Club pilots who are learning to race and fly freestyle crash often, and they repair at the field. They need a 250 mm class quadcopter frame with a flip-up canopy, sold as a kit without motors, electronics, battery or cameras. The finished aircraft weighs about 600 g. It takes off from grass and tarmac and is carried in a case.

The canopy protects the electronics and carries a flight camera and a cube action camera. The pilot must reach the electronics with one hex key, without taking the canopy off, and the canopy must stay where it is left. A broken arm must be cheap and replaceable by itself.

| Item | Target or limit |
|---|---|
| Motor to motor, diagonally | 250 mm, with 5 inch propellers |
| Footprint without propellers | at most 240 mm square |
| Frame mass without cameras | at most 150 g |
| Motors | 22xx and 23xx, M3 on 16 x 19 mm, 8 N thrust each |
| Electronics | M3 on 30.5 mm square; boards to 36 mm square, stack to 20 mm high |
| Action camera | 38 x 38 x 36 mm, up to 120 g, at 6 g in flight; looks up 25 to 35° |
| Flight camera | 22 mm wide, M2 threads in its sides, 12 g; tilts 0 to 45° up by hand |
| Battery straps | 20 mm wide |
| Canopy | opens at least 120°; takes a 20 N push by hand at any point |
| Ground clearance, canopy shut | at least 5 mm |
| Volume | 300 a year |
| Cost to make | about 120 dollars, with tools spread over five years |

The designer's answer:

**A lane between the propellers**

The propellers settle the plan. With 250 mm on the diagonal, a square X puts neighbouring motors 176.8 mm apart. A 5 inch propeller is 127 mm across, so the lane down the middle is 49.8 mm wide. The action camera is 38 mm wide and has to sit in that lane. I set the canopy's side plates 40 mm apart and make them 1.5 mm thick, 43 mm in all. That leaves 3.4 mm from the head to each front propeller circle.

I try two stretched layouts on the same diagonal. Motors 150 mm apart across and 200 mm along leave a lane of 23 mm, which no canopy with this camera fits. Turned the other way, the lane is 73 mm, far more than the canopy needs, and with the same motor seats the frame is 238 mm wide, which leaves only 2 mm of the limit. The square X measures 215 mm over everything.

**Arms that break alone**

A one-piece X needs a 215 mm square of thick sheet, and one broken arm scraps it. A single arm comes out of about 146 x 43 mm. I use four identical arms with pointed roots that meet in the middle, clamped between two 2 mm base plates. Three M3 screws hold each arm from below, in nuts pressed into the upper plate. The middle four screws lie on the 30.5 mm square; they are 14 mm long and stand 4 mm above their nuts to carry the electronics. The other eight are 10 mm long and end level with their nuts.

The arm is 13 mm wide and 4 mm thick. At the outer screw hole 9.8 mm of width is left, so full thrust gives 8 N x 94 mm / (9.8 x 4² / 6) = 29 MPa.

Here the cost aim decides the material. I choose phenolic laminate for the arms and for every plate but the lower one: it is cheap, routes cleanly and does not conduct under the boards. It breaks near 100 MPa. The edge of the hole may double the stress to 58 MPa, so the arm stands full thrust once; its life under repeated thrust has still to be worked out. It is also soft, at about 7.5 GPa. With I = 13 x 4³ / 12 = 69 mm⁴ and 88 mm of free arm, the motor lifts 8 x 88³ / (3 x 7500 x 69) = 3.5 mm. The same outlines can be routed from 3K carbon-epoxy sheet. The lower plate is made of it, because a push on the open canopy asks more of that plate than the laminate holds. It conducts, but the laminate upper plate lies between it and the boards. For the rest I keep it as the dearer option. At 50 GPa the lift would be 0.5 mm, and the arm would stand about six times the crash load. I accept the softer arm for a learner's frame, and list it as its main weakness.

**A canopy that hinges at the nose**

A lift-off lid is simpler, but it hangs on the flight camera's lead whenever it is off. I hinge the canopy instead. With the hinge at the rear, the flight camera would swing on a radius of about 100 mm. With it at the front, the camera's pivot is 16 mm from the hinge axis. Between shut and fully open it moves only 2 x 16.3 x sin 70° = 31 mm, so a short loop of lead is enough.

The hinge pin is a bought aluminium spacer, 5 mm by 40 mm, clamped between the side plates by a screw at each end. It turns in a soft TPU block. The bore is 4.8 mm, over a 10 mm land at each end, and its grip is the brake. The heaviest camera sits 50 mm from the axis: 0.12 kg x 9.81 x 0.05 m = 0.06 N m, and the cage adds about 0.01. I estimate the friction at 0.25 N m, still to be tested.

The block has a 4.3 mm tongue, which the base plates squeeze to the 4 mm of the arms, and ribs that stand in slots of both plates. It needs no screws. A near twin at the rear holds a fifth spacer, and two M3 screws through the side plates lock the shut canopy to it. A tab on each side plate also drops into a slot of the upper plate.

The canopy opens to 140°, where the jaws of the side plates meet the lower plate. On the way the flight camera would strike the end of that plate and the hinge block, so both have a bay 23 mm wide.

**Two cameras, held by soft pieces**

The flight camera hangs between two TPU bushes. Each fills the 9 mm beside the camera with 0.3 mm of squeeze, and turns tightly in its side plate. This friction holds the tilt without a clamp.

The action camera sits in a TPU band that looks up 30°. A sleeve on the band is stretched over one canopy spacer, and a hook passes under another. The pocket is 0.3 mm smaller than the camera at each face. Flight asks for 0.12 x 6 x 9.81 = 7.1 N.

**Making 300 a year**

The plates are routed, which needs no hard tools. Inside corners must then suit a small cutter, so the tightest in the side plates' notches and at the roof's tabs are 0.8 mm. One side plate serves both sides and one spacer serves five places.

The soft pieces are injection moulded. Printing them needs no tools and would win for a short run. But the hinge, the tilt and the camera grip all rest on fits of 0.1 to 0.3 mm, and a mould repeats them. I estimate 30,000 dollars of tools, still to be costed; over 7,500 pieces in five years that is 4 dollars a piece. Moulding asks for 0.5° of draft, which I leave off the faces that grip. The pads are die-cut from self-adhesive foam.

**Assembly and service**

Nuts go into the upper plate first. The two blocks follow, with their spacers, and then the lower plate. The blocks hold the plates apart while each arm slides in and gets its screws. The cage is built from the side plates, two spacers and the roof, whose tabs are trapped in slots. The flight camera goes in from the front, and the cage is screwed to the hinge. The action camera is loaded into its band outside the cage, through the open rear; then the band is hooked in and two screws close it. Pads go on next, and the lock screws last. Motor leads run along the arms.

At the field, two screws and one 2 mm key open the canopy. With the battery off, an arm comes out with three screws, one of which also holds a corner of the electronics.

**Check against the brief**

- **Wheelbase and propellers:** met, 250 mm, with 3.4 mm beside the head. That is tight, and a bent side plate can use it up. The kit's instructions must tell the pilot to check this gap after every crash and to change a bent plate before flying.
- **Footprint:** met, 215 mm.
- **Mass:** 137 g as modelled, with 9 g for the carbon-epoxy lower plate. The legs, the tether and a battery pad may add 13 g between them, which is still to be checked.
- **Motors:** the pattern is met, as the slots take 16 to 20 mm. The arm sees 29 MPa at 8 N, or about 58 MPa at the hole's edge. Its fatigue life isn't shown yet; if it proves too short, the arms must be routed from the carbon-epoxy sheet.
- **Electronics:** met, 40 mm between the sides and 24 mm above the nuts.
- **Action camera:** it fits and looks up 30°. The hold at 6 g is to be tested. I estimate 60 N of grip, so a frontal crash above 60 / (0.12 x 9.81) = 51 g can throw the heaviest camera out. A tether from the camera to a canopy spacer must then keep it from hitting anyone, and be too short to let it reach the propellers; its strength has to be worked out and tested.
- **Flight camera:** the 0 to 45° range is met, with only 0.3 mm of clearance in the block's bay. The friction is to be tested.
- **Straps:** met, with windows 23 mm wide. In the lower plate only 1.8 mm is left between the front window and the camera bay, which is a weak spot; whether it holds the strap when the pack is thrown forward must be calculated, and the strip widened if it doesn't.
- **Canopy opening:** met, 140° with the frame lifted and the battery off, because the flight camera swings in under the lower plate. Staying where it is left is to be tested.
- **20 N by hand:** met at the opening stop, by estimate. At the tail it makes 20 N x 0.12 m = 2.4 N m. The soft block gives until the jaws bear on the outer arm screws, 25 mm from the hinge, with about 96 N. I estimate 110 MPa in the lower plate, more than the 100 MPa at which the laminate breaks. The lower plate is therefore routed from the carbon-epoxy sheet, which stands about six times as much, 600 MPa, but costs more. Elsewhere it is to be tested.
- **Ground clearance:** met by the bare frame, 6.3 mm under the screw heads; missed with a battery. The canopy leaves no room for the pack on top, so it is strapped under the lower plate, which is only 8 mm up, and it takes the landings. A crushed pack can burn, so legs must replace the pads and keep the strapped pack at least 5 mm off the ground. Their height has to be worked out from the largest pack, and they add mass and take room in the case. A pad must also keep the screw heads, which stand 1.65 mm out of the plate, from denting the pack.
- **Access and arm replacement:** met, as above.
- **Cost:** not costed, which must be done before the frame is sold. By my estimate the moulds alone take 20 dollars a frame. Laminate, routing and shared pieces serve it; the carbon-epoxy lower plate works against it.

Two more trade-offs are mine. The laminate arms flex 3.5 mm at full thrust and break early in a crash. And the open jaws reach below the pads: at 65° the frame stands nose up by about 7°, and it must be picked up to open further. How far it opens on legs depends on their height.

The model that follows still has foam pads, no camera tether and no battery pad. Please don't release the frame for sale until all three are changed and the sums and tests left open above are done.

design.py (build123d, millimetres) builds the pieces and their assembly, and ends with product, the parts list, where each made piece names the folder of its shop programs. Its other words: bodies: what moves as one, the first standing still; joins: how the copies of a body hold; joints: a tree, each at 0 in the pose drawn; holds_by: the pair that keeps a setting, or hand, or load; lifted: off the floor for this move; stops: copies that meet at the end of a range; order: each copy with the way it comes from, and how far; show: about six seconds of the product at work; beside: lies by the product; prop: only held or worked on; carries: the load of its use; yearly: how many are made in a year; spec: the ratings, loads, sizes and flows of such a product; tools: tool points with their payload.

FILE: design.py
"""250 mm carbon quadcopter frame with a flip-up canopy, as sold: without motors and flight electronics."""

from math import acos, asin, atan2, cos, degrees, hypot, isclose, radians, sin, sqrt, tan

from build123d import *


def polar(centre, radius, angle):
    return (centre[0] + radius * cos(radians(angle)), centre[1] + radius * sin(radians(angle)))


# Outlines are rows, clockwise: (x, y, corner radius, radius of the edge to the next row).
# An edge radius of 0 is a straight line, and a negative one is hollow.

# ---- Sheets and fasteners
ARM_T = 4
BASE_T = 2
CANOPY_T = 1.5
M3, M3_PITCH = 3, 0.5
M3_CLEAR, M3_WIDE = 3.2, 3.6
M2, M2_PITCH = 2, 0.4
M2_CLEAR = 2.3
EDGE_BREAK, LEAD_IN = 0.3, 0.4
INSIDE_R = 0.8  # smallest inside corner of a routed plate
DRAFT = 0.5  # faces that grip have none

# ---- Arm: x runs from the middle of the frame to the motor
WHEELBASE = 250
MOTOR_X = WHEELBASE / 2
ARM_W = 13
ARM_ANGLES = (45, 135, 225, 315)
ROOT_GAP = 0.2  # between neighbouring roots
ROOT_TIP_R = 1
SEAT_R = 12.5
FLARE_X, FLARE_R = 105, 25  # where the beam starts to widen
SHOULDER_X, SHOULDER_Y, SHOULDER_R = 116, 11.5, 12
SPIKES = ((90, 21.5), (45, 19), (0, 21.5), (-45, 19), (-90, 21.5))  # direction, reach
SPIKE_TIP_R, SPIKE_ROOT_R = 2, 1.1
SPIKE_TAPER = 15
SHAFT_HOLE = 8.5
MOTOR_PATTERN = (16, 20)  # least and most spacing of the slots, which take the 16 x 19 M3 pattern of 22xx and 23xx motors
MOTOR_SLOT_AT = 45
SCREW_SQUARES = (20, 30.5, 44)  # the middle one is the 30.5 x 30.5 M3 flight controller pattern
SCREW_RADII = tuple(side / sqrt(2) for side in SCREW_SQUARES)

# ---- Landing pad
PAD_L, PAD_W, PAD_H = 30, 12, 10
PAD_X = 95

# ---- Heights above the soles of the pads
ARM_Z = PAD_H
LOWER_Z = ARM_Z - BASE_T
UPPER_Z = ARM_Z + ARM_T
DECK_Z = UPPER_Z + BASE_T

# ---- Base plates: y runs forward
CAGE_W = 40  # between the side plates
SIDE_PLAY = 0.2
BASE_L = 82.4
NECK_W = CAGE_W - 2 * SIDE_PLAY
NECK_Y = 33.5
LOBE_X, LOBE_R = 29, 9
LOBE_Y = NECK_Y - (LOBE_X - NECK_W / 2)
WAIST_R = 55
CENTRE_HOLE = 9.5
TRIANGLE = ((-8.5, 17.5, 1.1, 0), (8.5, 17.5, 1.1, 0), (0, 9.5, 2.5, 0))
STRAP_WINDOW = ((-11.5, 31.5, 2, 0), (11.5, 31.5, 2, 0), (11.5, 24.5, 2, 45), (-11.5, 24.5, 2, 0))  # for 20 mm straps
KEY_Y, KEY_SLOT_W = 37, 2.5
UPPER_KEY_L = 32
LOWER_KEY_L = 28
BAY_W, BAY_Y, BAY_R = 23, 33.3, 1.1  # the flight camera swings into this bay of the lower plate and the hinge block as the canopy opens
TAB_SLOT_L, TAB_SLOT_W = 24, CANOPY_T + 0.5
NUT_HOLE = 4.2  # for M3 press nuts

# ---- Spacer, a bought round M3 standoff
SPACER_D = 5
SPACER_TAP_DRILL = 2.5
SPACER_THREAD = 8
SPACER_DRILLED = 10
DRILL_POINT = 118
SLEEVE_BORE = SPACER_D - 0.2  # TPU is stretched 4% over a spacer

# ---- Hinge block and lock block: x runs outward from the bore, y up
HINGE_Y = 45
HINGE_RISE = 3  # of the bore above the upper plate
HINGE_Z = DECK_Z + HINGE_RISE
BLOCK_W = NECK_W
BARREL_R = 3.9  # in the middle; the draft takes 0.2 off at the ends
BARREL_LEAD = 0.7  # leads the side plates past the barrel's ends
# The hinge bore grips by a land at each end: about 0.25 N m of friction, against 0.07 N m of weight and 1 N m that the two screws hold.
HINGE_LAND, HINGE_RELIEF = 10, SPACER_D + 0.1
BELLY_FROM = -10  # where the belly leaves the barrel
HINGE_HEEL_R, LOCK_HEEL_X, LOCK_HEEL_R = 3, -0.5, 1.5
BLOCK_FACE = BASE_L / 2 - HINGE_Y  # stands against the ends of the base plates
TONGUE_SQUEEZE = 0.15  # by each base plate
TONGUE_TIP, TONGUE_TOP, TONGUE_UNDER = -10, UPPER_Z - HINGE_Z + TONGUE_SQUEEZE, ARM_Z - HINGE_Z - TONGUE_SQUEEZE
KEY_TIGHT = 0.1  # of a rib in its slot, both ways
BAY_PLAY = 0.3  # round the flight camera

# ---- Side plate: x runs forward from the hinge and y up, with the canopy shut
OPEN = 65
LOCK = (-2 * HINGE_Y, 0)
LOCK_BOSS_R = 3.3
TAIL, TAIL_BOSS_R = (-116.5, 27), 3
NAPE = (-26.5, 35.5)
BROW = (16, 38)
CAGE_SPACERS = ((0, 0), TAIL, NAPE, BROW)  # the first is the hinge pin
PIVOT = (12, 11)  # of the flight camera
HEAD, HEAD_R = (-1, 8), 42.5
JAW_R, JAW_AT, JAW_SLOPE, JAW_L = 8.5, -10, 27, 21.5
JAW = polar(HEAD, HEAD_R - JAW_R, JAW_AT)
JAW_HEEL = polar(JAW, JAW_R, -90 - JAW_SLOPE)
THROAT = polar(JAW_HEEL, JAW_L, 180 - JAW_SLOPE)
SILL = -HINGE_RISE  # lands on the upper plate
TAB_L = 22
TAB_X0, TAB_X1 = -HINGE_Y - TAB_L / 2, -HINGE_Y + TAB_L / 2
TAB_Y = SILL - BASE_T + 0.2
NOTCH_L = 15  # clears the outer nuts
RAIL_LOW, RAIL_HIGH = 1.5, 3
SIDE_OUTLINE = (
    # jaw and hinge boss
    (*polar(HEAD, HEAD_R, JAW_AT), 0, JAW_R), (*JAW_HEEL, 0, 0), (*THROAT, 1.5, 0), (6.5, -0.5, 8, 0), (0.5, -5, 4.5, 0), (-4, SILL, 3, 0),
    # lower edge: notch, tab, notch
    (TAB_X1 + NOTCH_L, SILL, 0.5, 0), (TAB_X1 + NOTCH_L, 0, INSIDE_R, 0), (TAB_X1, 0, INSIDE_R, 0), (TAB_X1, TAB_Y, 0.5, 0),
    (TAB_X0, TAB_Y, 0.5, 0), (TAB_X0, 0, INSIDE_R, 0), (TAB_X0 - NOTCH_L, 0, INSIDE_R, 0), (TAB_X0 - NOTCH_L, SILL, 0.5, 0),
    # lock boss and tail
    (LOCK[0] + sqrt(LOCK_BOSS_R**2 - SILL**2), SILL, 1, LOCK_BOSS_R), (*polar(LOCK, LOCK_BOSS_R, 170), INSIDE_R, 35),
    (*polar(TAIL, TAIL_BOSS_R, 192), 0, TAIL_BOSS_R), (*polar(TAIL, TAIL_BOSS_R, 63), 0, -29),
    # wing, nape and head
    (-89, 29.5, 10, 37), (-37.5, 29.5, 2, 0), (-29.5, 30.5, 1, 0), (-32, 35.5, 4, 0), (*polar(HEAD, HEAD_R, 130), 4, HEAD_R),
)
SIDE_WINDOWS = {
    "sting": ((-114.5, 23.5, 1, -30), (-98.5, 21.5, 1, 40), (-106, 10, 1, 32)),
    "rear wing cell": ((-100.5, 13.5, 1.5, 60), (-93.5, 22.5, 10, 70), (-74, 31.5, 1, -30), (-80, 12, 1, 130)),
    "middle wing cell": ((-78, 12, 1, 30), (-71.5, 32.5, 1, 39), (-56.5, 32, 1, -30), (-63.5, 13, 1, 130)),
    "front wing cell": (
        (-61.5, 13, 1, 30), (-54.5, 31.5, 1, 39), (-44.5, 27.5, 1, 0), (-45.5, 25.5, 1, 0), (-45.5, 21.5, 1.5, 0),
        (-40, 21.5, 1.5, 0), (-40, 18, 1.5, 130),
    ),
    "belly": (
        (-106, 11.5, 1, -133), (-39, 15.5, 1, -20), (-33, 11, 1, -18), (-38.5, RAIL_LOW, 1, 0), (-53, RAIL_LOW, 2, 0),
        (-55, RAIL_HIGH, 2, 0), (-70, RAIL_HIGH, 2, 0), (-72.5, RAIL_LOW, 2, 0), (-86.5, RAIL_LOW, 1, 0), (-88, 4, 2.5, 29),
    ),
    "chest": (
        (-36, RAIL_HIGH, 1, 14), (-30, 9.5, 1, -28), (-6.5, 10, 1.5, 0), (-1, 8.5, 1.5, 0), (-1, 3, 3, 30),
        (-17, RAIL_LOW, 2, 0), (-19.5, RAIL_HIGH, 2, 0),
    ),
    "thorax": ((-37.5, 16.5, 5, 14), (-35, 24.5, 3, 45), (-20, 24.5, 12, 45), (-6, 13, 1, 24)),
    "rear head cell": ((-23.5, 39, 2, 38), (-7.5, 46, 1.5, -45), (-2.5, 18, 1, 0), (-4.5, 15.5, 1, 90)),
    "front head cell": ((-5, 46.5, 1.5, 38), (8, 46, 1.5, 42), (-0.5, 19, 1, 43)),
    "eye": ((13, 31.5, 1, 21), (37.5, 6.5, 1, 42)),  # its lower tip
}
BUSH_HOLE = 6.8
TILT_SLOT_R, TILT_SLOT_FROM, TILT_SLOT_SWEEP, TILT_SLOT_W = 8.5, 170, 55, 2.2

# ---- Roof plate: x runs forward from its middle
ROOF = (-73, 24)  # its middle, on the side plate
ROOF_L = 74
ROOF_WAIST_W = 36
ROOF_TAB_X, ROOF_TAB_W = 32.5, 5
ROOF_SLOT_L, ROOF_SLOT_W = ROOF_TAB_W + 1.5, CANOPY_T + 0.3
ROOF_REAR_SHOULDER, ROOF_FRONT_SHOULDER, ROOF_NIB = -13, 26.5, 13.5
ROOF_RELIEF_W, ROOF_RELIEF_D = 1.8, 1.2  # at the root of each tab
ROOF_PLAY = 0.15
DIAMOND_L, DIAMOND_W, DIAMOND_R = 14, 7.5, 1
DIAMOND_PITCH, DIAMOND_ROW = 14, 10
DIAMONDS = [((i - (count - 1) / 2) * DIAMOND_PITCH, row * DIAMOND_ROW) for row, count in ((-1, 4), (0, 5), (1, 4)) for i in range(count)]
HALF_DIAMONDS = [(end * 2.5 * DIAMOND_PITCH, row * DIAMOND_ROW) for end in (1, -1) for row in (1, -1)]

# ---- Action camera, a cube that the buyer supplies: x runs along its lens from its back
ACTION_W, ACTION_D, ACTION_R = 38, 36, 8
ACTION_FRONT_R, ACTION_BACK_R, ACTION_COVER = 3, 3, 3.5
ACTION_DOOR = (26, 18, 1)  # length, height, corner
ACTION_KEY, ACTION_KEY_Y = (6, 14, 2), -14.5
ACTION_MIC, ACTION_MIC_D = (-14.5, 10), 1.6
ACTION_SHUTTER_D, ACTION_LENS_D, ACTION_BEZEL_D = 12, 10, 20
SEAM = 0.4

# ---- Camera holder: x runs along the lens from the brow spacer, y up
HOLDER_TILT = 30
HOLDER_W = CAGE_W - 1
HOLDER_WALL = 2
HOLDER_CROWN_R, HOLDER_DROOP = 220, 0.4
HOLDER_GRIP = 0.3  # the pocket is so much smaller than the camera at each face, and stretches over it
SLEEVE_R = SLEEVE_BORE / 2 + HOLDER_WALL  # a closed sleeve round the brow spacer, from one side plate to the other
HOOK_T, HOOK_LIP = 4, 1  # the hook passes under the nape spacer and ends so far below its middle
HOOK_SUNK = 0.4  # the spacer lies in a groove of the back wall
HOOK = polar((0, 0), hypot(NAPE[0] - BROW[0], NAPE[1] - BROW[1]), degrees(atan2(NAPE[1] - BROW[1], NAPE[0] - BROW[0])) - HOLDER_TILT)
POCKET_D, POCKET_W = ACTION_D - 2 * HOLDER_GRIP, ACTION_W - 2 * HOLDER_GRIP
POCKET_X0, POCKET_Y0 = HOOK[0] + SLEEVE_R - HOOK_SUNK, 4
POCKET_X1, POCKET_Y1 = POCKET_X0 + POCKET_D, POCKET_Y0 + POCKET_W
POCKET = (POCKET_X0 + POCKET_D / 2, POCKET_Y0 + POCKET_W / 2)  # its middle
SEAT_DEPTH = 0.8  # the camera sinks so far into each wall, whose rims hold it sideways
LEDGE_L = 14
SADDLE_L, SADDLE_H = 7, 3  # the ledge rises round the camera's lower edges
FRONT_LIP, LIP_LEAD = 2.5, 0.8  # the front frame stops the camera, which goes in from behind
BUTTON_WINDOW = 16

# ---- Flight camera (22 mm mini size, M2 side holes) and its bushes: x runs along the lens from the pivot
FPV_GRAMS = 12
FPV_TILT = 45
FPV_SWING = (-80, 153)  # from level, until its case is pressed into the soft hinge block; 0 to 45 is used in flight
FPV_W = 22
FPV_TOP, FPV_BOTTOM = 12.5, 9.5
FPV_BACK, FPV_FRONT = 4, 9
FPV_CORNER_R = 2
FPV_BARREL_D, FPV_HOOD_D, FPV_LENS_L = 12, 14, 9  # M12 lens
FPV_THREAD = 5
FPV_PORT_W, FPV_PORT_H, FPV_PORT_D, FPV_PORT_Y = 18, 5, 3, 9
FPV_BOARD_W, FPV_BOARD_T, FPV_BOARD_Y = 13, 1.2, 9.5
BUSH_D = 8.5
# Each bush is tight in its side plate and squeezed between plate and camera: about 0.14 N m of friction for the pair.
BUSH_SQUEEZE = 0.3
BUSH_L = (CAGE_W - FPV_W) / 2 + BUSH_SQUEEZE
BUSH_SPIGOT_D, BUSH_SPIGOT_L = BUSH_HOLE + 0.2, CANOPY_T + 0.6
BUSH_BORE = 4.2
BUSH_FLOOR, BUSH_CLAMP = 4, 0.4  # under the screw's head, which is drawn so far into it

# ---- The canopy opens until the edges of its jaws meet the shoulders of the lower plate.
# Under a hand's force the soft hinge block gives, and 2 degrees on the jaws bear on the outer arm screws, 25 mm from the hinge.
PLATE_SHOULDER = (NECK_Y - SIDE_PLAY - HINGE_Y, LOWER_Z - HINGE_Z)
JAW_OFFSET = JAW_HEEL[0] * sin(radians(JAW_SLOPE)) + JAW_HEEL[1] * cos(radians(JAW_SLOPE))
FULL_OPEN = round(90 - JAW_SLOPE - degrees(acos(JAW_OFFSET / hypot(*PLATE_SHOULDER)) + atan2(PLATE_SHOULDER[1], PLATE_SHOULDER[0])), 1)

# ---- Bought fasteners
STACK_SCREW_L = 14
ARM_SCREW_L = 10  # fills its nut
CANOPY_SCREW_L, CAMERA_SCREW_L = 8, 8
BUTTON_D, BUTTON_H, BUTTON_RIM, BUTTON_TOP_D, BUTTON_R, BUTTON_KEY = 5.7, 1.65, 0.3, 2.4, 3, 2  # ISO 7380 M3
SCREW_POINT = 0.35
CAP_D, CAP_H, CAP_KEY = 3.8, 2, 1.5  # ISO 4762 M2
SOCKET_DEPTH = 1
NUT_D, NUT_H = 6.3, 2
NUT_KNURL_D = NUT_HOLE + 0.09  # the knurl that bites into the plate is drawn plain
NUT_SHANK = BASE_T - 0.1


def outline(rows):
    """A face bounded by lines and arcs, with rounded corners."""
    with BuildSketch() as shape:
        with BuildLine():
            for (x0, y0, _, edge), (x1, y1, _, _) in zip(rows, (*rows[1:], rows[0])):
                if edge:
                    RadiusArc((x0, y0), (x1, y1), edge)
                else:
                    Line((x0, y0), (x1, y1))
        make_face()
        for x, y, corner, _ in rows:
            if corner:
                fillet(shape.vertices().sort_by_distance((x, y, 0))[0], corner)
    face = shape.face()
    return face if face.normal_at().Z > 0 else -face


def mirrored(rows):
    """The same straight-edged rows below the x axis, on the way back."""
    return [(x, -y, corner, edge) for x, y, corner, edge in reversed(rows)]


def make_arm():
    root = ROOT_GAP / sqrt(2)
    edge = ((root + ARM_W / 2, ARM_W / 2, ROOT_TIP_R, 0), (FLARE_X, ARM_W / 2, FLARE_R, 0), (SHOULDER_X, SHOULDER_Y, SHOULDER_R, 0), (MOTOR_X, SEAT_R, 0, 0))
    beam = ((root, 0, ROOT_TIP_R, 0), *edge, *mirrored(edge))
    with BuildPart() as arm:
        with BuildSketch() as plan:
            add(outline(beam))
            with Locations((MOTOR_X, 0)):
                Circle(SEAT_R)
            for direction, reach in SPIKES:
                tip = polar((reach - SPIKE_TIP_R, 0), SPIKE_TIP_R, 90 - SPIKE_TAPER)
                foot = tip[1] + (tip[0] - SEAT_R / 2) * tan(radians(SPIKE_TAPER))
                spike = ((SEAT_R / 2, foot, 0, 0), (*tip, 0, SPIKE_TIP_R), (tip[0], -tip[1], 0, 0), (SEAT_R / 2, -foot, 0, 0))
                with Locations(Location((MOTOR_X, 0), direction)):
                    add(outline(spike))
            valleys = [v for v in plan.vertices() if hypot(v.X - MOTOR_X, v.Y) < SEAT_R + SPIKE_ROOT_R and v.X > MOTOR_X - SEAT_R / 2]
            fillet(valleys, SPIKE_ROOT_R)
        extrude(amount=ARM_T)
        with BuildSketch():
            with Locations((MOTOR_X, 0)):
                Circle(SHAFT_HOLE / 2)
                with PolarLocations(sum(MOTOR_PATTERN) / 4, 4, MOTOR_SLOT_AT):
                    SlotCenterToCenter((MOTOR_PATTERN[1] - MOTOR_PATTERN[0]) / 2, M3_CLEAR)
            with Locations([(r, 0) for r in SCREW_RADII]):
                Circle(M3_CLEAR / 2)
        extrude(amount=ARM_T, mode=Mode.SUBTRACT)
    return arm.part


def base_plan(screw_hole, key_length):
    """What both base plates share: outline, windows, key slots and twelve holes."""
    right = (
        (NECK_W / 2, BASE_L / 2, 0.5, 0), (NECK_W / 2, NECK_Y, 1.5, 0), (LOBE_X, LOBE_Y, LOBE_R, -WAIST_R),
        (LOBE_X, -LOBE_Y, LOBE_R, 0), (NECK_W / 2, -NECK_Y, 1.5, 0), (NECK_W / 2, -BASE_L / 2, 0.5, 0),
    )
    with BuildSketch() as plan:
        add(outline((*right, *((-x, -y, corner, edge) for x, y, corner, edge in right))))
        Circle(CENTRE_HOLE / 2, mode=Mode.SUBTRACT)
        with PolarLocations(0, 4):
            add(outline(TRIANGLE), mode=Mode.SUBTRACT)
        with PolarLocations(0, 2):
            add(outline(STRAP_WINDOW), mode=Mode.SUBTRACT)
        with GridLocations(0, 2 * KEY_Y, 1, 2):
            SlotOverall(key_length, KEY_SLOT_W, mode=Mode.SUBTRACT)
        for side in SCREW_SQUARES:
            with GridLocations(side, side, 2, 2):
                Circle(screw_hole / 2, mode=Mode.SUBTRACT)
    return plan.sketch


def make_upper_plate():
    with BuildPart() as plate:
        extrude(base_plan(NUT_HOLE, UPPER_KEY_L), amount=BASE_T)
        with BuildSketch():
            with GridLocations(CAGE_W + CANOPY_T, 0, 2, 1):
                SlotOverall(TAB_SLOT_L, TAB_SLOT_W, rotation=90)
        extrude(amount=BASE_T, mode=Mode.SUBTRACT)
    return plate.part


def make_lower_plate():
    with BuildPart() as plate:
        with BuildSketch() as plan:
            add(base_plan(M3_CLEAR, LOWER_KEY_L))  # windows as in the upper plate
            with Locations((0, BAY_Y)):
                RectangleRounded(BAY_W, BASE_L / 2, BAY_R, align=(Align.CENTER, Align.MIN), mode=Mode.SUBTRACT)
            prongs = [v for v in plan.vertices() if isclose(abs(v.X), BAY_W / 2) and v.Y > KEY_Y - KEY_SLOT_W]
            fillet(prongs, LEAD_IN)
        extrude(amount=BASE_T)
    return plate.part


def make_side_plate():
    with BuildPart() as plate:
        extrude(outline(SIDE_OUTLINE), amount=CANOPY_T)
        with BuildSketch():
            for window in SIDE_WINDOWS.values():
                add(outline(window))
        extrude(amount=CANOPY_T, mode=Mode.SUBTRACT)
        with BuildSketch():
            with Locations(*CAGE_SPACERS):
                Circle(M3_CLEAR / 2)
            with Locations(LOCK):  # wider, so that the screw finds the spacer in the lock block
                Circle(M3_WIDE / 2)
            with Locations(PIVOT):
                Circle(BUSH_HOLE / 2)
            with Locations(ROOF):
                with GridLocations(2 * ROOF_TAB_X, 0, 2, 1):
                    SlotOverall(ROOF_SLOT_L, ROOF_SLOT_W)
            with BuildLine(mode=Mode.PRIVATE) as path:
                CenterArc(PIVOT, TILT_SLOT_R, TILT_SLOT_FROM, TILT_SLOT_SWEEP)
            SlotArc(path.edge(), TILT_SLOT_W)
        extrude(amount=CANOPY_T, mode=Mode.SUBTRACT)
    return plate.part


def make_roof_plate():
    wide, narrow, end = CAGE_W / 2 - ROOF_PLAY, ROOF_WAIST_W / 2, ROOF_L / 2
    step = wide - narrow
    outer, inner, tip = ROOF_TAB_X + ROOF_TAB_W / 2, ROOF_TAB_X - ROOF_TAB_W / 2, CAGE_W / 2 + CANOPY_T
    relief, floor = inner - ROOF_RELIEF_W, wide - ROOF_RELIEF_D
    tab = (
        (relief, wide, 0.2, 0), (relief, floor, INSIDE_R, 0), (inner, floor, INSIDE_R, 0), (inner, tip, LEAD_IN, 0),
        (outer, tip, LEAD_IN, 0), (outer, narrow + 1, 1, 0), (end, narrow - 1, 1, 0),
    )
    left = (
        *((-x, y, corner, edge) for x, y, corner, edge in reversed(tab)),
        (ROOF_REAR_SHOULDER, wide, 1, 0), (ROOF_REAR_SHOULDER + step, narrow, 1, 0),
        (ROOF_NIB - step, narrow, 1, 0), (ROOF_NIB, wide, 0.5, 0), (ROOF_NIB + step, narrow, 1, 0),
        (ROOF_FRONT_SHOULDER - step, narrow, 1, 0), (ROOF_FRONT_SHOULDER, wide, 1, 0), *tab,
    )
    with BuildPart() as roof:
        extrude(outline((*left, *mirrored(left))), amount=CANOPY_T)
        a, b = DIAMOND_L / 2, DIAMOND_W / 2
        diamond = outline(((-a, 0, DIAMOND_R, 0), (0, b, DIAMOND_R, 0), (a, 0, DIAMOND_R, 0), (0, -b, DIAMOND_R, 0)))
        half = outline(((-a, 0, DIAMOND_R, 0), (0, b, DIAMOND_R, 0), (0, -b, DIAMOND_R, 0)))
        with BuildSketch():
            with Locations(DIAMONDS):
                add(diamond)
            with Locations([Location((x, y), 0 if x > 0 else 180) for x, y in HALF_DIAMONDS]):
                add(half)
        extrude(amount=CANOPY_T, mode=Mode.SUBTRACT)
    return roof.part


def make_spacer():
    point = SPACER_TAP_DRILL / 2 / tan(radians(DRILL_POINT / 2))
    with BuildPart() as spacer:
        Cylinder(SPACER_D / 2, CAGE_W)
        chamfer(spacer.edges().filter_by(GeomType.CIRCLE), LEAD_IN)
        end = CAGE_W / 2
        with BuildSketch(Plane.XZ):
            Polygon(
                (0, end), (0, end - SPACER_DRILLED - point), (SPACER_TAP_DRILL / 2, end - SPACER_DRILLED),
                (SPACER_TAP_DRILL / 2, end - SPACER_THREAD), (M3 / 2, end - SPACER_THREAD), (M3 / 2, end), align=None,
            )
            mirror(about=Plane.XZ)
        revolve(axis=Axis.Z, mode=Mode.SUBTRACT)
    return spacer.part


def barrel_block(heel, heel_r):
    """A barrel on a tongue that the base plates squeeze. Its belly sweeps from the barrel down to the heel."""
    neck = (BLOCK_FACE, -sqrt(BARREL_R**2 - BLOCK_FACE**2))
    root = BLOCK_FACE + 2 * BARREL_LEAD
    tongue = ((root, TONGUE_TOP, 0, 0), (root, TONGUE_UNDER, 0, 0), (TONGUE_TIP, TONGUE_UNDER, LEAD_IN, 0), (TONGUE_TIP, TONGUE_TOP, LEAD_IN, 0))
    with BuildPart() as block:
        with BuildSketch() as section:
            with BuildLine():
                barrel = ThreePointArc(neck, (0, BARREL_R), polar((0, 0), BARREL_R, BELLY_FROM))
                TangentArc(barrel @ 1, heel, tangent=barrel % 1)
                Polyline(heel, (BLOCK_FACE, heel[1]), neck)
            make_face()
            fillet(section.vertices().sort_by_distance((*heel, 0))[0], heel_r)
        extrude(amount=BLOCK_W / 2)
        draft(block.faces().filter_by(Plane.XY, reverse=True), Plane.XY, DRAFT)
        chamfer(block.faces().sort_by(Axis.Z)[-1].edges(), BARREL_LEAD)
        extrude(outline(tongue), amount=BLOCK_W / 2)
        with Locations((0, 0, BLOCK_W / 2)):
            CounterSinkHole(SLEEVE_BORE / 2, SLEEVE_BORE / 2 + EDGE_BREAK, counter_sink_angle=90)
        mirror(about=Plane.XY)
        for length, side in ((UPPER_KEY_L, 1), (LOWER_KEY_L, -1)):  # a rib fills the slot of each base plate
            with BuildSketch(Plane((KEY_Y - HINGE_Y, (TONGUE_TOP + TONGUE_UNDER) / 2, 0), x_dir=(0, 0, 1), z_dir=(0, side, 0))):
                SlotOverall(length + KEY_TIGHT, KEY_SLOT_W + KEY_TIGHT)
            extrude(amount=ARM_T / 2 + BASE_T)
            chamfer(block.faces(Select.LAST).sort_by(Axis((0, 0, 0), (0, side, 0)))[-1].edges(), EDGE_BREAK)
    return block.part


def camera_bay():
    """The room that the flight camera sweeps beside the hinge, at any tilt from level upward."""
    corner = (PIVOT[0] - FPV_BACK, PIVOT[1] - FPV_BOTTOM)
    nearest, reach = hypot(*corner) - BAY_PLAY, hypot(FPV_BACK, FPV_BOTTOM) + BAY_PLAY
    pivot = polar((0, 0), hypot(*PIVOT), degrees(atan2(PIVOT[1], PIVOT[0])) - FULL_OPEN)
    with BuildPart() as bay:
        with BuildSketch():
            with Locations(pivot):
                Circle(reach)
            Circle(nearest, mode=Mode.SUBTRACT)
        extrude(amount=BAY_W / 2, both=True)
    return bay.part


def make_hinge_block():
    with BuildPart() as block:
        add(barrel_block((0, TONGUE_UNDER), HINGE_HEEL_R))
        add(camera_bay(), mode=Mode.SUBTRACT)
        with BuildSketch(Plane.XZ) as relief:
            Rectangle(HINGE_RELIEF / 2, BLOCK_W - 2 * HINGE_LAND, align=(Align.MIN, Align.CENTER))
            chamfer(relief.vertices().group_by(Axis.X)[-1], EDGE_BREAK)
        revolve(axis=Axis.Z, mode=Mode.SUBTRACT)
    return block.part


def make_lock_block():
    return barrel_block((LOCK_HEEL_X, LOWER_Z - HINGE_Z), LOCK_HEEL_R)  # it covers the end of the lower plate


def camera_pocket():
    """The shape of the action camera, less the grip."""
    with BuildPart() as pocket:
        with BuildSketch(Plane.YZ.offset(POCKET_X0)):
            with Locations((POCKET[1], 0)):
                RectangleRounded(POCKET_W, POCKET_W, ACTION_R - HOLDER_GRIP)
        extrude(amount=POCKET_D)
        fillet(pocket.faces().sort_by(Axis.X)[-1].edges(), ACTION_FRONT_R - HOLDER_GRIP)
        fillet(pocket.faces().sort_by(Axis.X)[0].edges(), ACTION_BACK_R - HOLDER_GRIP)
    return pocket.part


def front_window(length):
    """The opening that the action camera looks through, from inside the front frame to length beyond it."""
    side, face = ACTION_W - 2 * FRONT_LIP, POCKET_X1 + HOLDER_WALL
    stations = ((POCKET_X1 - SEAT_DEPTH, 0), (face - LIP_LEAD, 0), (face, LIP_LEAD), (face + length, LIP_LEAD))
    with BuildPart() as window:
        for x, flare in stations:
            with BuildSketch(Plane.YZ.offset(x)):
                with Locations((POCKET[1], 0)):
                    RectangleRounded(side + 2 * flare, side + 2 * flare, ACTION_R - FRONT_LIP + flare)
        loft(ruled=True)
    return window.part


def button_window(length):
    with BuildPart() as window:
        with BuildSketch(Plane.XZ.offset(SEAT_DEPTH - POCKET_Y1)):
            with Locations((POCKET[0], 0)):
                Circle(BUTTON_WINDOW / 2)
        extrude(amount=-length)
    return window.part


def make_camera_holder():
    x0, x1, y1 = POCKET_X0 - HOLDER_WALL, POCKET_X1 + HOLDER_WALL, POCKET_Y1 + HOLDER_WALL - HOLDER_DROOP
    back, front, floor, top = POCKET_X0 + SEAT_DEPTH, POCKET_X1 - SEAT_DEPTH, POCKET_Y0 + SEAT_DEPTH, POCKET_Y1 - SEAT_DEPTH
    hook_x, hook_y, lip_y = HOOK[0] - SLEEVE_R, HOOK[1] - SLEEVE_BORE / 2 - HOOK_T, HOOK[1] - HOOK_LIP
    ledge_x, saddle_x, saddle_y = POCKET_X1 - LEDGE_L, front - SADDLE_L, floor + SADDLE_H
    band = (
        (x0, y1, 2, HOLDER_CROWN_R), (x1, y1, 1.5, 0), (x1, 0, 1, 0), (0, 1 - SLEEVE_R, 1, 0), (ledge_x, POCKET_Y0 - HOLDER_WALL, 1, 0),
        (ledge_x, floor, 1, 0), (saddle_x, floor, 1, 0), (saddle_x + SADDLE_H, saddle_y, 1, 0), (front, saddle_y, 1, 0),
        (front, top, 0.5, 0), (back, top, 0.5, 0), (back, hook_y, 1, 0), (hook_x, hook_y, 3, 0), (hook_x, lip_y, 1, 0), (x0, lip_y, 0.5, 0),
    )
    with BuildPart() as holder:
        extrude(outline(band), amount=HOLDER_W / 2)
        draft(holder.faces().filter_by(Plane.XY, reverse=True), Plane.XY, DRAFT)
        chamfer(holder.faces().sort_by(Axis.Z)[-1].edges(), EDGE_BREAK)
        with BuildSketch(Plane.XZ) as sleeve:
            Polygon((0, 0), (SLEEVE_R, 0), (SLEEVE_R - CAGE_W / 2 * tan(radians(DRAFT)), CAGE_W / 2), (0, CAGE_W / 2), align=None)
            chamfer(sleeve.vertices().sort_by_distance((SLEEVE_R, CAGE_W / 2, 0))[0], EDGE_BREAK)
        revolve(axis=Axis.Z)
        with Locations((0, 0, CAGE_W / 2)):
            CounterSinkHole(SLEEVE_BORE / 2, SLEEVE_BORE / 2 + EDGE_BREAK, counter_sink_angle=90)
        with Locations(HOOK):
            Hole(SLEEVE_BORE / 2)
        mirror(about=Plane.XY)
        add([camera_pocket(), front_window(HOLDER_WALL), button_window(3 * HOLDER_WALL)], mode=Mode.SUBTRACT)
    return holder.part


def make_camera_bush():
    with BuildPart() as bush:
        with BuildSketch():
            Circle(BUSH_D / 2)
        extrude(amount=BUSH_L)
        draft(bush.faces().filter_by(GeomType.CYLINDER), Plane.XY.offset(BUSH_L), -DRAFT)
        with BuildSketch(Plane.XY.offset(BUSH_L)):
            Circle(BUSH_SPIGOT_D / 2)
        extrude(amount=BUSH_SPIGOT_L)
        rims = bush.edges().filter_by(GeomType.CIRCLE).sort_by(Axis.Z)
        chamfer([rims[0], rims[-1]], LEAD_IN)
        with BuildSketch(Plane.XY.offset(BUSH_FLOOR)):
            Circle(BUSH_BORE / 2)
        extrude(amount=BUSH_L + BUSH_SPIGOT_L - BUSH_FLOOR, mode=Mode.SUBTRACT)
        draft(bush.faces(Select.LAST).filter_by(GeomType.CYLINDER), Plane.XY.offset(BUSH_FLOOR), DRAFT)
        Hole(M2_CLEAR / 2)
    return bush.part


def make_landing_pad():
    with BuildPart() as pad:
        with BuildSketch():
            SlotOverall(PAD_L, PAD_W)
        extrude(amount=PAD_H)
    return pad.part


def make_press_nut():
    with BuildPart() as nut:
        with BuildSketch():
            Circle(NUT_D / 2)
        extrude(amount=NUT_H)
        chamfer(nut.edges().sort_by(Axis.Z)[-1], EDGE_BREAK)
        with BuildSketch():
            Circle(NUT_KNURL_D / 2)
        extrude(amount=-NUT_SHANK)
        chamfer(nut.edges().sort_by(Axis.Z)[0], EDGE_BREAK)
        Hole(M3 / 2)
    return nut.part


def make_button_screw(length):
    with BuildPart() as screw:
        with BuildSketch(Plane.XZ):
            with BuildLine():
                top, rim = (BUTTON_TOP_D / 2, BUTTON_H), (BUTTON_D / 2, BUTTON_RIM)
                Polyline(top, (0, BUTTON_H), (0, -length), (M3 / 2 - SCREW_POINT, -length), (M3 / 2, SCREW_POINT - length), (M3 / 2, 0), (BUTTON_D / 2, 0), rim)
                RadiusArc(top, rim, BUTTON_R)
            make_face()
        revolve(axis=Axis.Z)
        with BuildSketch(Plane.XY.offset(BUTTON_H)):
            RegularPolygon(BUTTON_KEY / 2, 6, major_radius=False)
        extrude(amount=-SOCKET_DEPTH, mode=Mode.SUBTRACT)
    return screw.part


def make_camera_screw():
    with BuildPart() as screw:
        with BuildSketch():
            Circle(CAP_D / 2)
        extrude(amount=CAP_H)
        with BuildSketch():
            Circle(M2 / 2)
        extrude(amount=-CAMERA_SCREW_L)
        with BuildSketch(Plane.XY.offset(CAP_H)):
            RegularPolygon(CAP_KEY / 2, 6, major_radius=False)
        extrude(amount=-SOCKET_DEPTH, mode=Mode.SUBTRACT)
    return screw.part


def make_flight_camera():
    lens_axis = ((FPV_TOP - FPV_BOTTOM) / 2, 0)
    with BuildPart() as camera:
        with BuildSketch(Plane.YZ.offset(-FPV_BACK)):
            with Locations(lens_axis):
                RectangleRounded(FPV_TOP + FPV_BOTTOM, FPV_W, FPV_CORNER_R)
        extrude(amount=FPV_BACK + FPV_FRONT)
        chamfer(camera.faces().sort_by(Axis.X)[-1].edges(), FPV_CORNER_R / 2)
        with BuildSketch(Plane.YZ.offset(FPV_FRONT)):
            with Locations(lens_axis):
                Circle(FPV_BARREL_D / 2)
        extrude(amount=FPV_LENS_L)
        with BuildSketch(Plane.YZ.offset(FPV_FRONT + FPV_LENS_L / 2)):
            with Locations(lens_axis):
                Circle(FPV_HOOD_D / 2)
                Circle(FPV_BARREL_D / 2 - 1, mode=Mode.SUBTRACT)
        extrude(amount=FPV_LENS_L / 2 + 1)
        with BuildSketch(Plane.YZ.offset(-FPV_BACK)):  # plug opening
            with Locations((FPV_PORT_Y, 0)):
                RectangleRounded(FPV_PORT_H, FPV_PORT_W, FPV_CORNER_R / 2)
        extrude(amount=FPV_PORT_D, mode=Mode.SUBTRACT)
        with Locations(Plane.XY.offset(FPV_W / 2), Plane.YX.offset(FPV_W / 2)):
            Hole(M2 / 2, FPV_THREAD)
    return camera.part


def make_flight_camera_board():
    with BuildPart() as board:
        with BuildSketch(Plane.YZ.offset(FPV_PORT_D - FPV_BACK)):
            with Locations((FPV_BOARD_Y, 0)):
                Rectangle(FPV_BOARD_T, FPV_BOARD_W)
        extrude(amount=SEAM - FPV_PORT_D)
    return board.part


def seam(length, height, corner):
    """The gap round a door or button."""
    with BuildSketch() as gap:
        RectangleRounded(length, height, corner)
        RectangleRounded(length - 2 * SEAM, height - 2 * SEAM, corner - SEAM, mode=Mode.SUBTRACT)
    return gap.sketch


def make_action_camera():
    with BuildPart() as camera:
        with BuildSketch(Plane.YZ):
            RectangleRounded(ACTION_W, ACTION_W, ACTION_R)
        extrude(amount=ACTION_D)
        fillet(camera.faces().sort_by(Axis.X)[-1].edges(), ACTION_FRONT_R)
        fillet(camera.faces().sort_by(Axis.X)[0].edges(), ACTION_BACK_R)
        with BuildSketch(Plane.YZ.offset(ACTION_COVER)):  # back cover
            add(seam(ACTION_W, ACTION_W, ACTION_R))
        extrude(amount=SEAM, mode=Mode.SUBTRACT)
        with BuildSketch(Plane.XY.offset(ACTION_W / 2)):  # card door
            with Locations((ACTION_D / 2, 0)):
                add(seam(*ACTION_DOOR))
        extrude(amount=-SEAM, mode=Mode.SUBTRACT)
        with BuildSketch(Plane.YZ):  # rear button and microphone
            with Locations((ACTION_KEY_Y, 0)):
                add(seam(*ACTION_KEY))
            with Locations(ACTION_MIC):
                Circle(ACTION_MIC_D / 2)
        extrude(amount=SEAM, mode=Mode.SUBTRACT)
        with BuildSketch(Plane.XZ.offset(-ACTION_W / 2)):  # shutter button
            with Locations((ACTION_D / 2, 0)):
                Circle(ACTION_SHUTTER_D / 2 + SEAM)
                Circle(ACTION_SHUTTER_D / 2, mode=Mode.SUBTRACT)
        extrude(amount=SEAM, mode=Mode.SUBTRACT)
        with BuildSketch(Plane.YZ.offset(ACTION_D)):  # lens
            Circle(ACTION_BEZEL_D / 2)
            Circle(ACTION_LENS_D / 2, mode=Mode.SUBTRACT)
        extrude(amount=-2 * SEAM, mode=Mode.SUBTRACT)
    return camera.part

HEEL_Y = -(PAD_X + (PAD_L - PAD_W) / 2) / sqrt(2) - PAD_W / 2
JAW_Y, JAW_Z = polar((HINGE_Y - HEEL_Y, HINGE_Z), hypot(*JAW), degrees(atan2(JAW[1], JAW[0])) - OPEN)
PITCH = degrees(asin(JAW_R / hypot(JAW_Y, JAW_Z)) - atan2(JAW_Z, JAW_Y))

FRAME = Pos(0, HEEL_Y, 0) * Rot(PITCH, 0, 0) * Pos(0, -HEEL_Y, 0)
ACROSS = Plane.YZ.location  # x forward, y up, z to the right
FRONT = FRAME * Pos(0, HINGE_Y, HINGE_Z) * ACROSS
REAR = FRAME * Rot(0, 0, 180) * Pos(0, HINGE_Y, HINGE_Z) * ACROSS
CANOPY = FRONT * Rot(0, 0, -OPEN)
HOLDER = CANOPY * Pos(*BROW) * Rot(0, 0, HOLDER_TILT)
FPV = CANOPY * Pos(*PIVOT) * Rot(0, 0, FPV_TILT)
ARMS = [FRAME * Rot(0, 0, angle) for angle in ARM_ANGLES]
SIDES = (Rot(0, 0, 0), Rot(180, 0, 0))  # right, left
FLIP = Rot(180, 0, 0)

SLOUCH = atan2((BUTTON_D - M3) / 2, CANOPY_SCREW_L - SCREW_POINT)
LYING = [Pos(x, y, BUTTON_D / 2 * cos(SLOUCH)) * Rot(0, 90 - degrees(SLOUCH), 0) for x, y in ((-27, 19), (-36, 26))]

if __name__ == "__main__":
    arm, pad, nut, spacer = make_arm(), make_landing_pad(), make_press_nut(), make_spacer()
    side_plate, bush, camera_screw = make_side_plate(), make_camera_bush(), make_camera_screw()
    arm_screw, stack_screw, canopy_screw = (make_button_screw(length) for length in (ARM_SCREW_L, STACK_SCREW_L, CANOPY_SCREW_L))
    assembly = Compound(children=[
        FRAME * Pos(0, 0, LOWER_Z) * make_lower_plate(),  # Lower plate-1
        FRAME * Pos(0, 0, UPPER_Z) * make_upper_plate(),  # Upper plate-1
        *[place * Pos(0, 0, ARM_Z) * arm for place in ARMS],  # Arm
        *[place * Pos(PAD_X, 0, 0) * pad for place in ARMS],  # Landing pad
        *[place * Pos(r, 0, DECK_Z) * nut for r in SCREW_RADII for place in ARMS],  # Press nut
        *[place * Pos(r, 0, LOWER_Z) * FLIP * arm_screw for r in SCREW_RADII[::2] for place in ARMS],  # Arm screw
        *[place * Pos(SCREW_RADII[1], 0, LOWER_Z) * FLIP * stack_screw for place in ARMS],  # Stack screw
        FRONT * make_hinge_block(),  # Hinge block-1
        REAR * make_lock_block(),  # Lock block-1
        *[CANOPY * Pos(*at) * spacer for at in CAGE_SPACERS],  # Spacer
        REAR * spacer,  # Spacer-5
        CANOPY * Pos(0, 0, CAGE_W / 2) * side_plate,  # Side plate-1
        CANOPY * Pos(0, 0, -CAGE_W / 2 - CANOPY_T) * side_plate,  # Side plate-2
        CANOPY * Pos(ROOF[0], ROOF[1] - CANOPY_T / 2) * Rot(-90, 0, 0) * make_roof_plate(),  # Roof plate-1
        *[CANOPY * Pos(*at) * side * Pos(0, 0, CAGE_W / 2 + CANOPY_T) * canopy_screw for side in SIDES for at in CAGE_SPACERS],  # Canopy screw
        HOLDER * make_camera_holder(),  # Camera holder-1
        HOLDER * Pos(POCKET[0] - ACTION_D / 2, POCKET[1]) * make_action_camera(),  # Action camera-1
        *[FPV * side * Pos(0, 0, FPV_W / 2) * bush for side in SIDES],  # Camera bush
        FPV * make_flight_camera(),  # Flight camera-1
        FPV * make_flight_camera_board(),  # Flight camera board-1
        *[FPV * side * Pos(0, 0, FPV_W / 2 + BUSH_FLOOR - BUSH_CLAMP) * camera_screw for side in SIDES],  # Camera screw
        *[place * canopy_screw for place in LYING],  # Lock screw
    ])


def copies(name, first, last):
    return [f"{name}-{n}" for n in range(first, last + 1)]


def way(place, direction):
    return [round(v, 5) for v in (place * Pos(*direction)).position - place.position]


UP, DOWN = way(FRAME, (0, 0, 1)), way(FRAME, (0, 0, -1))
RIGHT, LEFT = [1, 0, 0], [-1, 0, 0]
ACTION_CENTRE = (HOLDER * Pos(*POCKET)).position
PAYLOAD_KG = 0.12
FLIGHT_G = 6  # at full thrust
HAND = 20  # newtons on the canopy
THRUST = 8  # newtons from a 2205 motor with a 5 inch propeller on three cells
CARBON_SHEET = "3K carbon-epoxy sheet"
CARBON = {"material": "phenolic laminate", "finish": "#56565a plastic"}
ORANGE = {"material": "TPU", "finish": "#ee4a22 plastic"}  # 95 Shore A

product = {
    "name": "250 mm carbon quadcopter frame with flip-up canopy",
    "yearly": 300,
    "pieces": {
        "Arm": {"folder": "arm", **CARBON},
        "Upper plate": {"folder": "upper_plate", **CARBON},
        "Lower plate": {"folder": "lower_plate", **CARBON, "material": CARBON_SHEET},  # the opening stop loads it beyond the laminate
        "Side plate": {"folder": "side_plate", **CARBON},
        "Roof plate": {"folder": "roof_plate", **CARBON},
        "Hinge block": {"folder": "hinge_block", **ORANGE},
        "Lock block": {"folder": "lock_block", **ORANGE},
        "Camera holder": {"folder": "camera_holder", **ORANGE},
        "Camera bush": {"folder": "camera_bush", **ORANGE},
        "Landing pad": {"folder": "landing_pad", "material": "foam", "finish": "black foam"},
        "Spacer": {"bought": f"aluminium round spacer M3 x {CAGE_W}, threaded, outside {SPACER_D}", "material": "aluminium 6061-T6", "finish": "#d8283c anodised aluminium",
                   "threads": [{"male": False, "d": M3, "pitch": M3_PITCH, "from": [0, 0, s * CAGE_W / 2], "to": [0, 0, s * (CAGE_W / 2 - SPACER_THREAD)]} for s in (1, -1)]},
        "Press nut": {"bought": "knurled press nut M3 for 2 mm carbon plate", "material": "steel", "finish": "#e6e6ea zinc steel",
                      "threads": [{"male": False, "d": M3, "pitch": M3_PITCH, "from": [0, 0, NUT_H], "to": [0, 0, -NUT_SHANK]}]},
        # The lock, brow and camera screws have a nylon patch; all others go in with medium thread lock
        "Arm screw": {"bought": f"ISO7380 M3x{ARM_SCREW_L}", "finish": "blackened steel"},
        "Stack screw": {"bought": f"ISO7380 M3x{STACK_SCREW_L}", "finish": "blackened steel"},
        "Canopy screw": {"bought": f"ISO7380 M3x{CANOPY_SCREW_L}", "finish": "blackened steel"},
        "Lock screw": {"bought": f"ISO7380 M3x{CANOPY_SCREW_L}", "finish": "blackened steel"},
        "Camera screw": {"bought": f"ISO4762 M2x{CAMERA_SCREW_L}", "finish": "blackened steel"},
        # Both cameras are the buyer's. The flight camera is unplugged, as there are no boards to feed it.
        "Flight camera": {"bought": "FPV mini camera 22 mm", "material": "ABS", "finish": "black plastic", "grams": FPV_GRAMS,
                          "threads": [{"male": False, "d": M2, "pitch": M2_PITCH, "from": [0, 0, s * FPV_W / 2], "to": [0, 0, s * (FPV_W / 2 - FPV_THREAD)]} for s in (1, -1)]},
        "Flight camera board": {"bought": "FPV mini camera 22 mm", "material": "FR4", "finish": "#1f6b45 plastic"},
        "Action camera": {"bought": "cube action camera 38 x 38 x 36", "material": "PC", "finish": "#3c3c40 plastic", "grams": 74, "prop": True},
    },
    "bodies": {
        "frame": ["Lower plate-1"],
        "canopy": [*copies("Side plate", 1, 2), *copies("Spacer", 1, 4), "Roof plate-1", *copies("Canopy screw", 1, 8), "Camera holder-1", "Action camera-1"],
        "flight camera": ["Flight camera-1", "Flight camera board-1", *copies("Camera bush", 1, 2), *copies("Camera screw", 1, 2)],
    },
    "joins": [
        *([nut, "Upper plate-1", "press"] for nut in copies("Press nut", 1, 12)),
        *([f"Landing pad-{n}", f"Arm-{n}", "glue"] for n in range(1, 5)),
        ["Spacer-5", "Lock block-1", "press"],
        *([block, plate, "press"] for block in ("Hinge block-1", "Lock block-1") for plate in ("Upper plate-1", "Lower plate-1")),
        ["Camera holder-1", "Spacer-4", "press"],
        ["Action camera-1", "Camera holder-1", "snap"],
    ],
    "joints": [
        {"name": "canopy", "type": "hinge", "on": "frame", "moves": "canopy", "at": list(CANOPY.position), "axis": LEFT,
         "range": [-OPEN, FULL_OPEN - OPEN], "holds_by": ["Spacer-1", "Hinge block-1"], "lifted": True},
        {"name": "camera tilt", "type": "hinge", "on": "canopy", "moves": "flight camera", "at": list(FPV.position), "axis": RIGHT,
         "range": [end - FPV_TILT for end in FPV_SWING], "holds_by": ["Camera bush-1", "Side plate-1"]},
    ],
    "stops": [
        {"joint": "canopy", "at": -OPEN, "between": ["Side plate-1", "Upper plate-1"]},
        {"joint": "canopy", "at": FULL_OPEN - OPEN, "between": ["Side plate-1", "Lower plate-1"]},
    ],
    "order": [
        # The ribs of the blocks locate the two base plates and hold them apart
        {"put": ["Upper plate-1"]},
        {"put": copies("Press nut", 1, 12), "from": UP, "travel": 10},
        {"group": "hinge block", "steps": [{"put": ["Hinge block-1"]}, {"put": ["Spacer-1"], "from": RIGHT, "travel": 45}]},
        {"group": "lock block", "steps": [{"put": ["Lock block-1"]}, {"put": ["Spacer-5"], "from": RIGHT, "travel": 45}]},
        {"put": ["@hinge block"], "from": DOWN, "travel": 20},
        {"put": ["@lock block"], "from": DOWN, "travel": 20},
        {"put": ["Lower plate-1"], "from": DOWN, "travel": 20},
        # Each arm slides in between the plates and gets its screws while it is held; all twelve are tightened after the last arm
        *(step for n, place in enumerate(ARMS, 1) for step in (
            {"put": [f"Arm-{n}"], "from": way(place, (1, 0, 0)), "travel": 45},
            {"put": [f"Arm screw-{n}", f"Arm screw-{n + 4}", f"Stack screw-{n}"], "from": DOWN, "travel": 20},
        )),
        {"group": "cage", "steps": [
            {"put": ["Side plate-2"]},
            {"put": copies("Spacer", 2, 3), "from": RIGHT, "travel": 10},
            {"put": copies("Canopy screw", 6, 7), "from": LEFT, "travel": 12},
            {"put": ["Roof plate-1"], "from": RIGHT, "travel": 45},
            {"put": ["Side plate-1"], "from": RIGHT, "travel": 20},
            {"put": copies("Canopy screw", 2, 3), "from": RIGHT, "travel": 12},
            # The flight camera goes in and out from the front, between its bushes
            {"put": ["Camera bush-2"], "path": [[5, 0, 0], way(CANOPY, (45, 0, 0))]},
            {"put": ["Camera bush-1"], "path": [[-5, 0, 0], way(CANOPY, (45, 0, 0))]},
            {"put": ["Flight camera-1", "Flight camera board-1"], "from": way(CANOPY, (1, 0, 0)), "travel": 50},
            {"put": ["Camera screw-1"], "from": RIGHT, "travel": 20},
            {"put": ["Camera screw-2"], "from": LEFT, "travel": 20},
        ]},
        {"put": ["@cage"], "from": way(FRAME, (0, 0.6, 0.8)), "travel": 60},
        {"put": ["Canopy screw-1"], "from": RIGHT, "travel": 12},
        {"put": ["Canopy screw-5"], "from": LEFT, "travel": 12},
        # The action camera goes into the holder outside the cage: up through the open rear, with the soft band bent back, and forward onto the ledge
        {"group": "holder", "steps": [
            {"put": ["Camera holder-1"]},
            {"put": ["Spacer-4"], "from": RIGHT, "travel": 45},
            {"put": ["Action camera-1"], "path": [way(HOLDER, move) for move in ((-LEDGE_L - 1, 0, 0), (0, -45, 0))]},
        ]},
        # The loaded holder hooks under the nape spacer, which shuts its back wall; the two brow screws free it again
        {"put": ["@holder"], "path": [way(HOLDER, move) for move in ((0, -2, 0), (8, 0, 0), (0, 50, 0))]},
        {"put": ["Canopy screw-4"], "from": RIGHT, "travel": 12},
        {"put": ["Canopy screw-8"], "from": LEFT, "travel": 12},
        {"put": copies("Landing pad", 1, 4), "from": DOWN, "travel": 15},
        {"put": copies("Lock screw", 1, 2), "from": LEFT, "travel": 40},
    ],
    "beside": copies("Lock screw", 1, 2),
    # No drives, supply or cables: the frame is sold with none. The buyer's motors bolt to the four seats, the speed and
    # flight controllers (11.1 V, 30 A a motor) stack on the four long screws, and they feed the flight camera 5 V.
    "tools": [{"on": "Camera holder-1", "at": list(ACTION_CENTRE), "payload_kg": PAYLOAD_KG}],
    "carries": [{"on": ["Camera holder-1"], "newtons": round(PAYLOAD_KG * 9.81, 1)}],
    "show": [
        {"move": {"canopy": -OPEN}, "seconds": 2},
        {"move": {"camera tilt": -FPV_TILT}, "seconds": 1},
        {"move": {"camera tilt": 0}, "seconds": 1},
        {"move": {"canopy": 0}, "seconds": 2},
    ],
    "spec": {
        "grams": 137 + FPV_GRAMS,
        "mates": [["Upper plate-1", f"holes {SCREW_SQUARES[1]}"]],
        "loads": [
            *({"on": f"Arm-{n}", "newtons": THRUST, "way": UP, "at": list((place * Pos(MOTOR_X, 0, UPPER_Z)).position)} for n, place in enumerate(ARMS, 1)),
            {"on": "Camera holder-1", "newtons": round(PAYLOAD_KG * FLIGHT_G * 9.81, 1), "way": way(CANOPY, (0, -1, 0)), "at": list(ACTION_CENTRE)},
            {"joint": "canopy", "newtons": HAND},
        ],
    },
}
